Chromatography laboratories need a single-use syringe filter that takes particles out of a liquid sample of up to 10 mL before injection. The user screws it onto a filled 10 mL syringe (14.5 mm bore), presses by thumb into a vial or through a needle, and throws it away. Their methods name a PTFE membrane disc, 13 mm across, rated 0.45 µm.

Samples are methanol, ethanol, acetonitrile and their mixtures with water. Staff tell membrane types apart by colour, red for this one, but no pigment may touch the sample. Some users steam the filter before use.

The maker moulds laboratory plastics in a clean room. Its moulds run without release agent, and no piece may be placed by hand.

| Subject | Target or limit |
|---|---|
| Volume | 5,000,000 a year |
| Open membrane area | at least 0.9 cm² |
| Working pressure | 6 bar, 5 to 50 °C |
| Burst | none at 15 bar, 23 °C |
| Inlet | female Luer lock, ISO 80369-7: mouth 4.270–4.315 mm, 6% taper, at least 7.5 mm deep; lugs 7.73–7.83 mm across |
| Syringe | cone enters up to 6.5 mm; collar thread crests 7.0 mm across |
| Lock | tightened by finger and thumb to 120 N mm; holds a 35 N pull |
| Outlet | male Luer slip, ISO 80369-7: tip 3.925–3.990 mm, 6% taper, at least 7.5 mm long, bore at most 2.9 mm |
| Vial | spout reaches 5 mm into a 6 mm mouth |
| Side push on spout tip | 10 N |
| Liquid left after an air purge | at most 10 µL |
| Outside | at most 20 mm across, 22 mm long |
| Steam | once, unloaded, 121 °C, 20 min |

## Design

All heights are measured from the bed on which the membrane lies, with the inlet upward.

**What the thumb and the syringe ask**

1. **Pressure is the main load.** On a 14.5 mm bore, 6 bar takes 0.6 × 165 mm² = 99 N of thumb, so a user can reach it when the membrane clogs. Liquid can creep under the membrane's clamped edge as far as the joint, about 13.2 mm across. The housing is then pushed apart by 0.6 × 137 mm² = 82 N, and by 205 N at 15 bar.

2. **Polypropylene for everything but the membrane.** It stands the listed solvents and one unloaded steam cycle. Polycarbonate and acrylic are attacked by acetonitrile. I take polypropylene's yield as about 30 MPa at 23 °C.

**Closing the housing and keeping the colour dry**

3. **Two natural halves, welded, with a red rim moulded round them.** A screwed housing needs the 13.2 mm seat plus, on each side, a 1.2 mm wall, 1 mm of thread and a 1.2 mm cap. That is 20.0 mm, the whole limit, and it still needs a gasket. A single-use filter gains nothing from being opened. Colouring the halves would let pigment touch the sample.

4. **The rim is moulded in place.** A snapped-on ring with the same 11.2 mm openings would have to stretch 38% to pass the 15.5 mm flanges. Moulded on, it wraps and fuses to both flanges, backs up the weld and gives the grip. The weld lies inside it, so the red plastic stays dry.

5. **A shear weld with a hard stop.** The inlet half's spigot is 13.6 mm across and the outlet half's seat 13.2 mm, so 0.2 mm a side has to melt. The spigot enters a 13.7 mm pilot, lands on a 45° ramp and sinks 0.39 mm until the inlet flange meets the outlet wall at 0.9 mm. A lead-in at the wall's top and the gap round the membrane take the melt. Weld shear is 205 / (π × 13.2 × 0.39) = 13 MPa at 15 bar, even if the rim carried nothing.

**Sealing and holding a thin membrane**

6. **Two seals at the edge.** The bought disc is 0.2 mm thick with a polypropylene fleece on its outlet side. The stop leaves 0.16 mm under the inlet's land, a 20% squeeze. Squeeze alone relaxes with time, so a bead 0.1 mm high on the bed is meant to melt into the fleece in the same weld stroke. The bead ends 6.37 mm from the axis. A membrane pushed fully aside in its seat still reaches 6.4 mm there.

7. **Open area.** The land starts at 11.8 mm across, which leaves 1.09 cm² open.

8. **A grooved bed supports the membrane.** A loose screen would be one more piece to place 5 million times a year. Six ring grooves, 0.5 mm wide and 0.2 mm deep at 0.85 mm pitch, leave lands 0.35 mm wide. Four radial drains lead to a cross-shaped port. The bed carries on over the bore, so the widest span is 0.7 mm, corner to corner where grooves cross.

9. **Inlet side.** The ceiling is 0.25 mm above the membrane. Eight ribs, 0.15 mm high, spread the liquid and catch the membrane if the plunger is drawn back.

**Discs, hub and spout**

10. **Discs.** Between spout and window, the outlet disc is 1.5 mm thick and 1.3 mm under its grooves. As a plate clamped at the 11.2 mm window, it sees 0.75 × 0.6 × 5.6² / 1.3² = 8 MPa at 6 bar and 21 MPa at 15 bar. The inlet disc is at least 1.35 mm thick inside the window.

11. **Inlet hub.** The mouth is 4.3 mm across at 8.3 mm height and the socket is 7.85 mm deep. A cone 6.5 mm in stops 1.6 mm above the membrane. Each lug carries 17.5 N of the 35 N pull, about 0.6 mm out from the hub. On a root 3.4 mm wide and 1.1 mm thick this bends at about 15 MPa.

12. **Spout.** The standard allows a 2.9 mm bore, but that would hold 69 µL over its 10.5 mm length. A bore of 1.6 to 1.8 mm holds 24 µL and leaves a stiffer root. With 10 N at the tip, 9.6 mm from the disc, the root sees 96 N mm / 9.0 mm³ = 11 MPa. A 0.6 mm fillet eases the corner.

13. **Rim.** It is 17.5 mm across and 5 mm wide. Tightening to 120 N mm takes 120 / 17.5 = 7 N of friction at each finger. The bare flanges would need 8 N, on an edge only 2.95 mm wide. The thinnest section round the flanges is about 47 mm², so 205 N pulls it at 4.4 MPa, with bending of the lips on top.

**Making 5 million**

One filter every 4.3 s over 6,000 hours a year calls for multi-cavity injection moulds. They run without release agent: the long walls have draft, the 0.35 mm high seat has none, and mould trials must show that the pieces let go.

- **Outlet half:** straight pull. One side forms bed, bead, port and wall; the other forms the whole Luer cone and its bore. Grooves and port have draft.
- **Inlet half:** two slides form the hub and lugs, and a polished pin the socket. The disc's face rises toward the hub so that the slides draw. The gate sits on the flange's edge, where the rim hides it.
- **Rim:** moulded over the welded stack in the same polymer, so that it fuses. The steel shuts on flat faces just inside the windows. The wall has 1° of draft both ways from its seam.
- **Bought:** the membrane disc, punched, on its fleece.

**Order of assembly, all by machine**

1. Set the outlet half in a nest, spout down.
2. Lay the membrane in its seat, fleece down.
3. Enter the inlet half's spigot and weld down to the stop.
4. Move the stack to the rim mould, close and inject.
5. Test for leaks and blockage, sample the bubble point, and pack.

**Check against the brief**

| Target | Verdict |
|---|---|
| 5,000,000 a year | to be tested: cycle times and yield |
| Up to 10 mL by thumb | not shown: the worked force reaches 35 N after 5 mL; trials with real samples must give it for 10 mL |
| Open area 0.9 cm² | met, 1.09 cm² |
| 6 bar, 5 to 50 °C | to be tested; discs at 8 MPa |
| No burst at 15 bar | to be tested; discs at 21 MPa, weld at 13 MPa |
| Inlet sizes | met: mouth 4.30 mm, 6%, 7.85 mm deep, lugs 7.78 mm |
| Syringe cone 6.5 mm in | met, 1.6 mm clear of the membrane |
| 120 N mm by finger and thumb | to be tested with wet gloves; 7 N a finger |
| 35 N pull | to be tested; lugs at about 15 MPa |
| Outlet sizes | met: tip 3.96 mm, 6%, 9.6 mm to the disc, of which 9.0 mm is clear of the fillet; bore 1.8 mm |
| 5 mm into a 6 mm vial mouth | met, 8.9 mm before the rim touches |
| 10 N on the spout tip | to be tested; 11 MPa at the root |
| 10 µL left after a purge | to be tested, and at risk |
| 20 mm across, 22 mm long | met, 17.5 and 19.4 mm |
| Steam at 121 °C | to be tested |
| Red, no pigment in the sample | met; the rim lies outside the weld |

**Weak spots**

- The rooms above and behind the membrane hold about 25 and 37 µL, and the socket below the syringe's cone adds at least 16 µL. Only the air purge can bring this under 10 µL. If weighed filters keep more, grooves, bore or ceiling height must shrink before release.
- The bead's bond to the fleece is unproven, and bypass depends on it. Bubble points of welded filters, fresh and steamed, have to prove it first.
- Dry PTFE repels water, so watery samples need a few drops of alcohol first.
- Nothing limits the pressure. A 1 mL syringe of about 4.7 mm bore makes 23 bar with 40 N, beyond the burst target: the outlet disc would see 21 × 23 / 15 = 32 MPa, past yield, and the housing could burst and spray solvent. Each pack must therefore be printed with the 6 bar limit and a warning to use no syringe smaller than 10 mL. Print holds back no thumb, so the risk stays for a user who overlooks it. This is open: the buyer has yet to say whether a warning is enough, or the housing must be made to stand 23 bar.
- A needle holds on the spout by friction alone. If it blocks at 6 bar, about 9 N pushes against that friction, and solvent sprays if it lets go. No filter is released until a needle has held the 25 N pull of ISO 80369-7 on a cone wet with methanol.
- Polypropylene softens when warm, so the burst margin at 50 °C is smaller than at 23 °C.

design.py (build123d, millimetres) builds the pieces and their assembly, and ends with product, the parts list, where each made piece names the folder of its shop programs. Its other words: bodies: what moves as one, the first standing still; joins: how the copies of a body hold; order: each copy with the way it comes from, and how far; stands: false if it is held, hung or bolted down; yearly: how many are made in a year; spec: the ratings, loads, sizes and flows of such a product.

FILE: design.py
"""Syringe filter, 13 mm, PTFE 0.45 um: two PP halves, welded shut on the membrane, in an overmoulded red rim.

Each piece is built about z, the inlet toward +z; z = 0 is the bed on which the membrane lies.
"""
from math import radians, tan

from build123d import *


DRAFT = tan(radians(1))
STEP_DRAFT = 0.05  # lean of each low step
LUER_TAPER = 0.06  # ISO 80369-7, on the diameter

# Membrane, and the seal at its edge; the disc is drawn as it is bought, unsqueezed
MEMBRANE_D = 13
MEMBRANE_T = 0.2  # with its backing fleece
OPEN_D = 11.8  # 1.09 cm2 of open membrane
PINCH_Z = 0.8 * MEMBRANE_T  # the inlet's land squeezes it by 20% when the halves have bottomed
LAND_EDGE_R = 0.1
BEAD_D = 12.3  # under the land, a bead of the bed melts into the fleece and seals it to the outlet
BEAD_R = 0.3
BEAD_H = 0.1

# Where the halves meet: the inlet's spigot is welded into the outlet's wall, in an ultrasonic shear joint.
# Both are drawn as moulded; the weld melts their interference into the gaps above and below it
WINDOW_D = 11.2
FLANGE_D = 15.5
FLANGE_EDGE_R = 0.2
STEP_FILLET = 0.15
JOINT_Z = 0.9  # the inlet's flange bottoms on the outlet's wall, and this stop sets the pinch
SEAT_D = 13.2  # it centres the membrane
SHEAR = 0.2  # the weld's interference, a side
SHEAR_Z = 0.35  # where the seat ends in a ramp of 45 degrees
PILOT_PLAY = 0.05  # a side
LEAD_IN_W = 0.3  # it is also the flash trap
LEAD_IN_H = 0.2
SPIGOT_D = SEAT_D + 2 * SHEAR

# Inlet half: female Luer lock, ISO 80369-7
CEILING_Z = 0.45
INLET_FLANGE_Z = 1.65
INLET_FACE_Z = 1.8
LEDGE_W = 0.2  # the fine ring round the window, on which the rim's mould shuts
LEDGE_STEP = 0.05
HUB_ROOT_Z = 1.95  # the face rises toward the hub, so that the mould's slides draw
HUB_ROOT_D = 6.3
HUB_FILLET = 0.4
HUB_D = 6.2
MOUTH_Z = 8.3
MOUTH_D = 4.3
MOUTH_CHAMFER = 0.1
LUG_SPAN = 7.78
LUG_W = 3.5
LUG_T = 1.1
LUG_NOSE = 15  # degrees, the lead-in
LUG_FLANK = 25  # degrees, on the side that the syringe's thread bears on
LUG_DRAFT = 1
LUG_CORNER_R = 0.3
RIBS = 8
RIB_W = 0.5
RIB_H = 0.15
RIB_START_R = 2.3
RIB_END_R = 6  # in the pinch land
RIB_DRAFT = 10

# Outlet half: male Luer slip, ISO 80369-7
OUTLET_FLANGE_Z = -1.3
OUTLET_FACE_Z = -1.5
CONE_FILLET = 0.6
TIP_Z = -11.1
TIP_D = 3.96
TIP_CHAMFER = 0.15
CONE_ROOT_D = TIP_D + LUER_TAPER * (OUTLET_FACE_Z - TIP_Z)
BORE_TIP_D = 1.8
BORE_END_D = 1.6
BORE_END_Z = -0.6  # the bed goes on over the bore, and carries the membrane there
PORT_L = 1.5  # a cross-shaped port leads through it
PORT_DRAFT = 5
GROOVES = 6
GROOVE_PITCH = 0.85
GROOVE_W = 0.5
GROOVE_DRAFT = 15
GROOVE_DEPTH = 0.2
DRAINS = 4

# Rim
RIM_D = 17.5
RIM_FRONT_Z = 2.8
RIM_BACK_Z = -2.2
RIM_EDGE_R = 0.6
OPENING_D = 11.7
OPENING_EDGE_R = 0.25
SEAM_Z = -0.1
SEAM_STEP = 0.05

AXIS_Z = RIM_D / 2
LUG_ANGLE = -35

# Outlines (r, z) that pieces share. Each half's edge runs from its window over step and flange to the joint.
JOINT = (FLANGE_D / 2 - STEP_DRAFT, JOINT_Z)
INLET_EDGE = [
    (WINDOW_D / 2, INLET_FACE_Z),
    (WINDOW_D / 2 + STEP_DRAFT, INLET_FLANGE_Z + STEP_DRAFT),
    (FLANGE_D / 2, INLET_FLANGE_Z),
]
OUTLET_EDGE = [
    (WINDOW_D / 2, OUTLET_FACE_Z),
    (WINDOW_D / 2 + STEP_DRAFT, OUTLET_FLANGE_Z),
    (FLANGE_D / 2, OUTLET_FLANGE_Z),
]
# The rim's outside, from back to front. The seam on its wall is the mould's parting line.
RIM_OUTSIDE = [
    (OPENING_D / 2, RIM_BACK_Z),
    (RIM_D / 2 - (SEAM_Z - RIM_BACK_Z) * DRAFT, RIM_BACK_Z),
    (RIM_D / 2, SEAM_Z),
    (RIM_D / 2 - SEAM_STEP, SEAM_Z),
    (RIM_D / 2 - SEAM_STEP - (RIM_FRONT_Z - SEAM_Z) * DRAFT, RIM_FRONT_Z),
    (OPENING_D / 2, RIM_FRONT_Z),
]


def corners(section, *points):
    """The vertices of a section at these (r, z)."""
    return [section.vertices().sort_by_distance((r, z, 0))[0] for r, z in points]


def round_edge(section, edge):
    """Rounds step and flange of a half's edge, alike in the half and in the rim."""
    fillet(corners(section, edge[1]), STEP_FILLET)
    fillet(corners(section, edge[2]), FLANGE_EDGE_R)


def round_rim(section, outside):
    """Rounds the edges of the rim's wall and of its openings."""
    fillet(corners(section, outside[1], outside[-2]), RIM_EDGE_R)
    fillet(corners(section, outside[0], outside[-1]), OPENING_EDGE_R)


def make_inlet_half():
    mouth, hub_root = (MOUTH_D / 2, MOUTH_Z), (HUB_ROOT_D / 2, HUB_ROOT_Z)
    ledge_r = WINDOW_D / 2 - LEDGE_W
    ledge = [(ledge_r - STEP_DRAFT, INLET_FACE_Z + LEDGE_STEP), (ledge_r, INLET_FACE_Z)]
    spigot = [(SPIGOT_D / 2 + (JOINT_Z - PINCH_Z) * DRAFT, JOINT_Z), (SPIGOT_D / 2, PINCH_Z)]
    land_edge, land_root = (OPEN_D / 2, PINCH_Z), (OPEN_D / 2 - STEP_DRAFT, CEILING_Z)
    throat_d = MOUTH_D - LUER_TAPER * (MOUTH_Z - CEILING_Z)
    with BuildPart() as half:
        # Two lugs for the syringe's two-start collar: their outline, trimmed to the thread's section
        with BuildSketch(Plane.XY.offset(MOUTH_Z)) as lugs:
            Trapezoid(LUG_W, LUG_SPAN, 90 - LUG_DRAFT, rotation=-90, align=(Align.CENTER, Align.MIN))
            Circle(LUG_SPAN / 2, mode=Mode.INTERSECT)
            fillet(lugs.vertices().group_by(Axis.X)[-1], LUG_CORNER_R)
            mirror(about=Plane.YZ)
        extrude(amount=-LUG_T)
        with BuildSketch(Plane.XZ):
            with Locations((HUB_D / 2, MOUTH_Z - LUG_T / 2)):
                Trapezoid(LUG_T, LUG_T, 90 - LUG_NOSE, 90 - LUG_FLANK, rotation=-90, align=(Align.CENTER, Align.MIN))
        revolve(axis=Axis.Z, mode=Mode.INTERSECT)
        # Hub, disc, flange, spigot and pinch land
        with BuildSketch(Plane.XZ) as section:
            Polygon(mouth, (HUB_D / 2, MOUTH_Z), hub_root, *ledge, *INLET_EDGE, JOINT, *spigot, land_edge,
                    land_root, (throat_d / 2, CEILING_Z), align=None)
            chamfer(corners(section, mouth), MOUTH_CHAMFER)
            fillet(corners(section, hub_root), HUB_FILLET)
            fillet(corners(section, land_edge), LAND_EDGE_R)
            fillet(corners(section, land_root), STEP_FILLET)
            round_edge(section, INLET_EDGE)
        revolve(axis=Axis.Z)
        # Ribs spread the liquid, and catch the membrane if the plunger is drawn back
        with BuildSketch(Plane.XY.offset(CEILING_Z)):
            with PolarLocations(RIB_START_R, RIBS):
                Rectangle(RIB_END_R - RIB_START_R, RIB_W, align=(Align.MIN, Align.CENTER))
        extrude(amount=-RIB_H, taper=RIB_DRAFT)
    return half.part


def make_membrane():
    with BuildPart() as membrane:
        with BuildSketch():
            Circle(MEMBRANE_D / 2)
        extrude(amount=MEMBRANE_T)
    return membrane.part


def make_outlet_half():
    tip, cone_root = (TIP_D / 2, TIP_Z), (CONE_ROOT_D / 2, OUTLET_FACE_Z)
    # Inside the wall, downward: lead-in, pilot, the ramp on which the weld starts, and the membrane's seat
    pilot_r = SPIGOT_D / 2 + PILOT_PLAY
    wall = [(pilot_r + LEAD_IN_W, JOINT_Z), (pilot_r, JOINT_Z - LEAD_IN_H), (pilot_r, SHEAR_Z + SHEAR + PILOT_PLAY),
            (SEAT_D / 2, SHEAR_Z), (SEAT_D / 2, 0)]
    outer_groove_r = (OPEN_D - GROOVE_W) / 2
    with BuildSketch() as groove:
        Trapezoid(GROOVE_W, GROOVE_DEPTH, 90 - GROOVE_DRAFT, rotation=180, align=(Align.CENTER, Align.MIN))
    with BuildPart() as half:
        # Spout, disc, flange and wall, with sealing bead and ring grooves in the bed
        with BuildSketch(Plane.XZ) as section:
            Polygon((0, 0), (0, BORE_END_Z), (BORE_END_D / 2, BORE_END_Z), (BORE_TIP_D / 2, TIP_Z), tip, cone_root,
                    *OUTLET_EDGE, JOINT, *wall, align=None)
            chamfer(corners(section, tip), TIP_CHAMFER)
            fillet(corners(section, cone_root), CONE_FILLET)
            round_edge(section, OUTLET_EDGE)
            with Locations((BEAD_D / 2, BEAD_H - BEAD_R)):
                Circle(BEAD_R)
            with Locations([(outer_groove_r - k * GROOVE_PITCH, 0) for k in range(GROOVES)]):
                add(groove.sketch, mode=Mode.SUBTRACT)
        revolve(axis=Axis.Z)
        # Radial drains lead from the grooves to the middle, and the port from there into the bore
        with BuildSketch([Plane.XZ.rotated((0, 0, k * 360 / DRAINS)) for k in range(DRAINS)]):
            add(groove.sketch)
        extrude(amount=outer_groove_r, mode=Mode.SUBTRACT)
        with BuildSketch():
            with PolarLocations(0, DRAINS // 2, angular_range=180):
                Rectangle(PORT_L, GROOVE_W)
        extrude(amount=BORE_END_Z, taper=PORT_DRAFT, mode=Mode.SUBTRACT)
    return half.part


def make_rim():
    with BuildPart() as rim:
        # A C section round both flanges; it lies outside the weld, and stays dry
        with BuildSketch(Plane.XZ) as section:
            Polygon(*INLET_EDGE, JOINT, *reversed(OUTLET_EDGE), *RIM_OUTSIDE, align=None)
            round_rim(section, RIM_OUTSIDE)
            round_edge(section, INLET_EDGE)
            round_edge(section, OUTLET_EDGE)
        revolve(axis=Axis.Z)
    return rim.part


if __name__ == "__main__":
    pose = Pos(0, 0, AXIS_Z) * Rot(90, 0, 0) * Rot(0, 0, LUG_ANGLE)
    assembly = Compound(children=[
        pose * make_outlet_half(),  # Outlet half-1
        pose * make_membrane(),  # Membrane-1
        pose * make_inlet_half(),  # Inlet half-1
        pose * make_rim(),  # Rim-1
    ])

STACK = ["Outlet half-1", "Membrane-1", "Inlet half-1"]
INLET_WAY = [0, -1, 0]
RIM_TOP = [0, -SEAM_Z, RIM_D]
MOUTH = [0, -MOUTH_Z, AXIS_Z]
WORKING_BAR = 6

product = {
    "name": "Syringe filter, 13 mm, PTFE 0.45 um",
    "yearly": 5000000,
    "pieces": {
        "Outlet half": {"folder": "outlet_half", "material": "PP medical", "finish": "clear"},
        "Membrane": {"bought": "PTFE filter membrane 0.45 um on PP fleece, disc 13 x 0.2", "material": "PTFE",
                     "finish": "white plastic", "grams": 0.015},
        "Inlet half": {"folder": "inlet_half", "material": "PP medical", "finish": "clear"},
        "Rim": {"folder": "rim", "material": "PP medical", "finish": "#f5231e plastic"},
    },
    "bodies": {"filter": [*STACK, "Rim-1"]},
    "joins": [
        ["Inlet half-1", "Outlet half-1", "weld"],  # ultrasonic
        ["Membrane-1", "Outlet half-1", "weld"],  # the same stroke fuses the bead into the PP fleece
        ["Rim-1", "Inlet half-1", "overmould"],
        ["Rim-1", "Outlet half-1", "overmould"],
    ],
    "order": [
        {"put": ["Outlet half-1"]},
        {"put": ["Membrane-1"], "from": INLET_WAY, "travel": 5},
        {"put": ["Inlet half-1"], "from": INLET_WAY, "travel": 5},
        # The rim comes from no side: it is moulded in place round the welded stack
        {"put": ["Rim-1"], "from": INLET_WAY, "travel": 15},
    ],
    "stands": False,  # it is held on a syringe; laid on its rim, it rolls
    "spec": {
        "mates": [["Inlet half-1", "luer female lock"], ["Outlet half-1", "luer male"]],
        "wetted": STACK,
        "meets": ["water", "ethanol", "methanol", "acetonitrile", "autoclave"],  # water after wetting with alcohol
        "range_c": [5, 121],  # under pressure only to 50 C; 121 C is the autoclave, unloaded
        "bar": WORKING_BAR,
        "size": [RIM_D, MOUTH_Z - TIP_Z, RIM_D],
        "grams": 1,
        "loads": [{"in": "Inlet half-1", "bar": WORKING_BAR},
                  {"on": "Inlet half-1", "newtons": 35, "way": INLET_WAY, "at": MOUTH}],
        "flows": [{"of": "methanol", "bar": WORKING_BAR,
                   "in": [0, 1 - MOUTH_Z, AXIS_Z], "out": [0, -1 - TIP_Z, AXIS_Z]}],
        "acts": [
            {"act": "lift", "mate": "bench", "from": 0, "to": 50, "grip": "Rim-1", "at": RIM_TOP,
             "by": ["weight"], "curve": [[0, 0.01], [50, 0.01]], "source": "worked"},
            {"act": "luer lock on", "mate": "luer male lock", "from": 0, "to": 180, "grip": "Rim-1",
             "at": RIM_TOP, "hold": "syringe barrel", "by": ["taper friction", "lugs in the collar's thread"],
             "curve": [[0, 1], [150, 3], [160, 30], [170, 65], [180, 100]],
             "source": "peak: ISO 80369-7 test assembly, 80 to 120 N mm; rise worked"},
            # A needle, if one is wanted, goes on the spout
            {"act": "luer slip on", "mate": "luer female", "from": 0, "to": 5.6, "grip": "Rim-1",
             "at": RIM_TOP, "hold": "needle hub", "by": ["taper friction"],
             "curve": [[0, 0], [5.2, 0.5], [5.4, 13], [5.6, 27]], "source": "peak: ISO 80369-7 test assembly; rise worked"},
            # The thumb drives 5 ml through, and the force climbs as the membrane loads.
            {"act": "syringe plunger", "mate": "10 ml syringe", "from": 0, "to": 30, "grip": "Inlet half-1",
             "at": MOUTH, "hold": "syringe barrel", "by": ["back pressure", "plunger friction"],
             "curve": [[0, 0], [0.5, 6], [2, 16], [20, 22], [30, 35]], "source": "worked: 0.7 to 1.8 bar on a 14.5 bore"},
            {"act": "luer slip off", "mate": "luer female", "from": 0, "to": 5.6, "grip": "Rim-1",
             "at": RIM_TOP, "hold": "needle hub", "by": ["taper friction"],
             "curve": [[0, 0], [0.05, 25], [0.4, 0.5], [5.6, 0]], "source": "peak: the pull that ISO 80369-7 asks"},
            {"act": "luer lock off", "mate": "luer male lock", "from": 0, "to": 180, "grip": "Rim-1",
             "at": RIM_TOP, "hold": "syringe barrel", "by": ["taper friction", "lugs in the collar's thread"],
             "curve": [[0, 0], [2, 70], [15, 30], [30, 3], [180, 1]], "source": "worked"},
        ],
    },
}
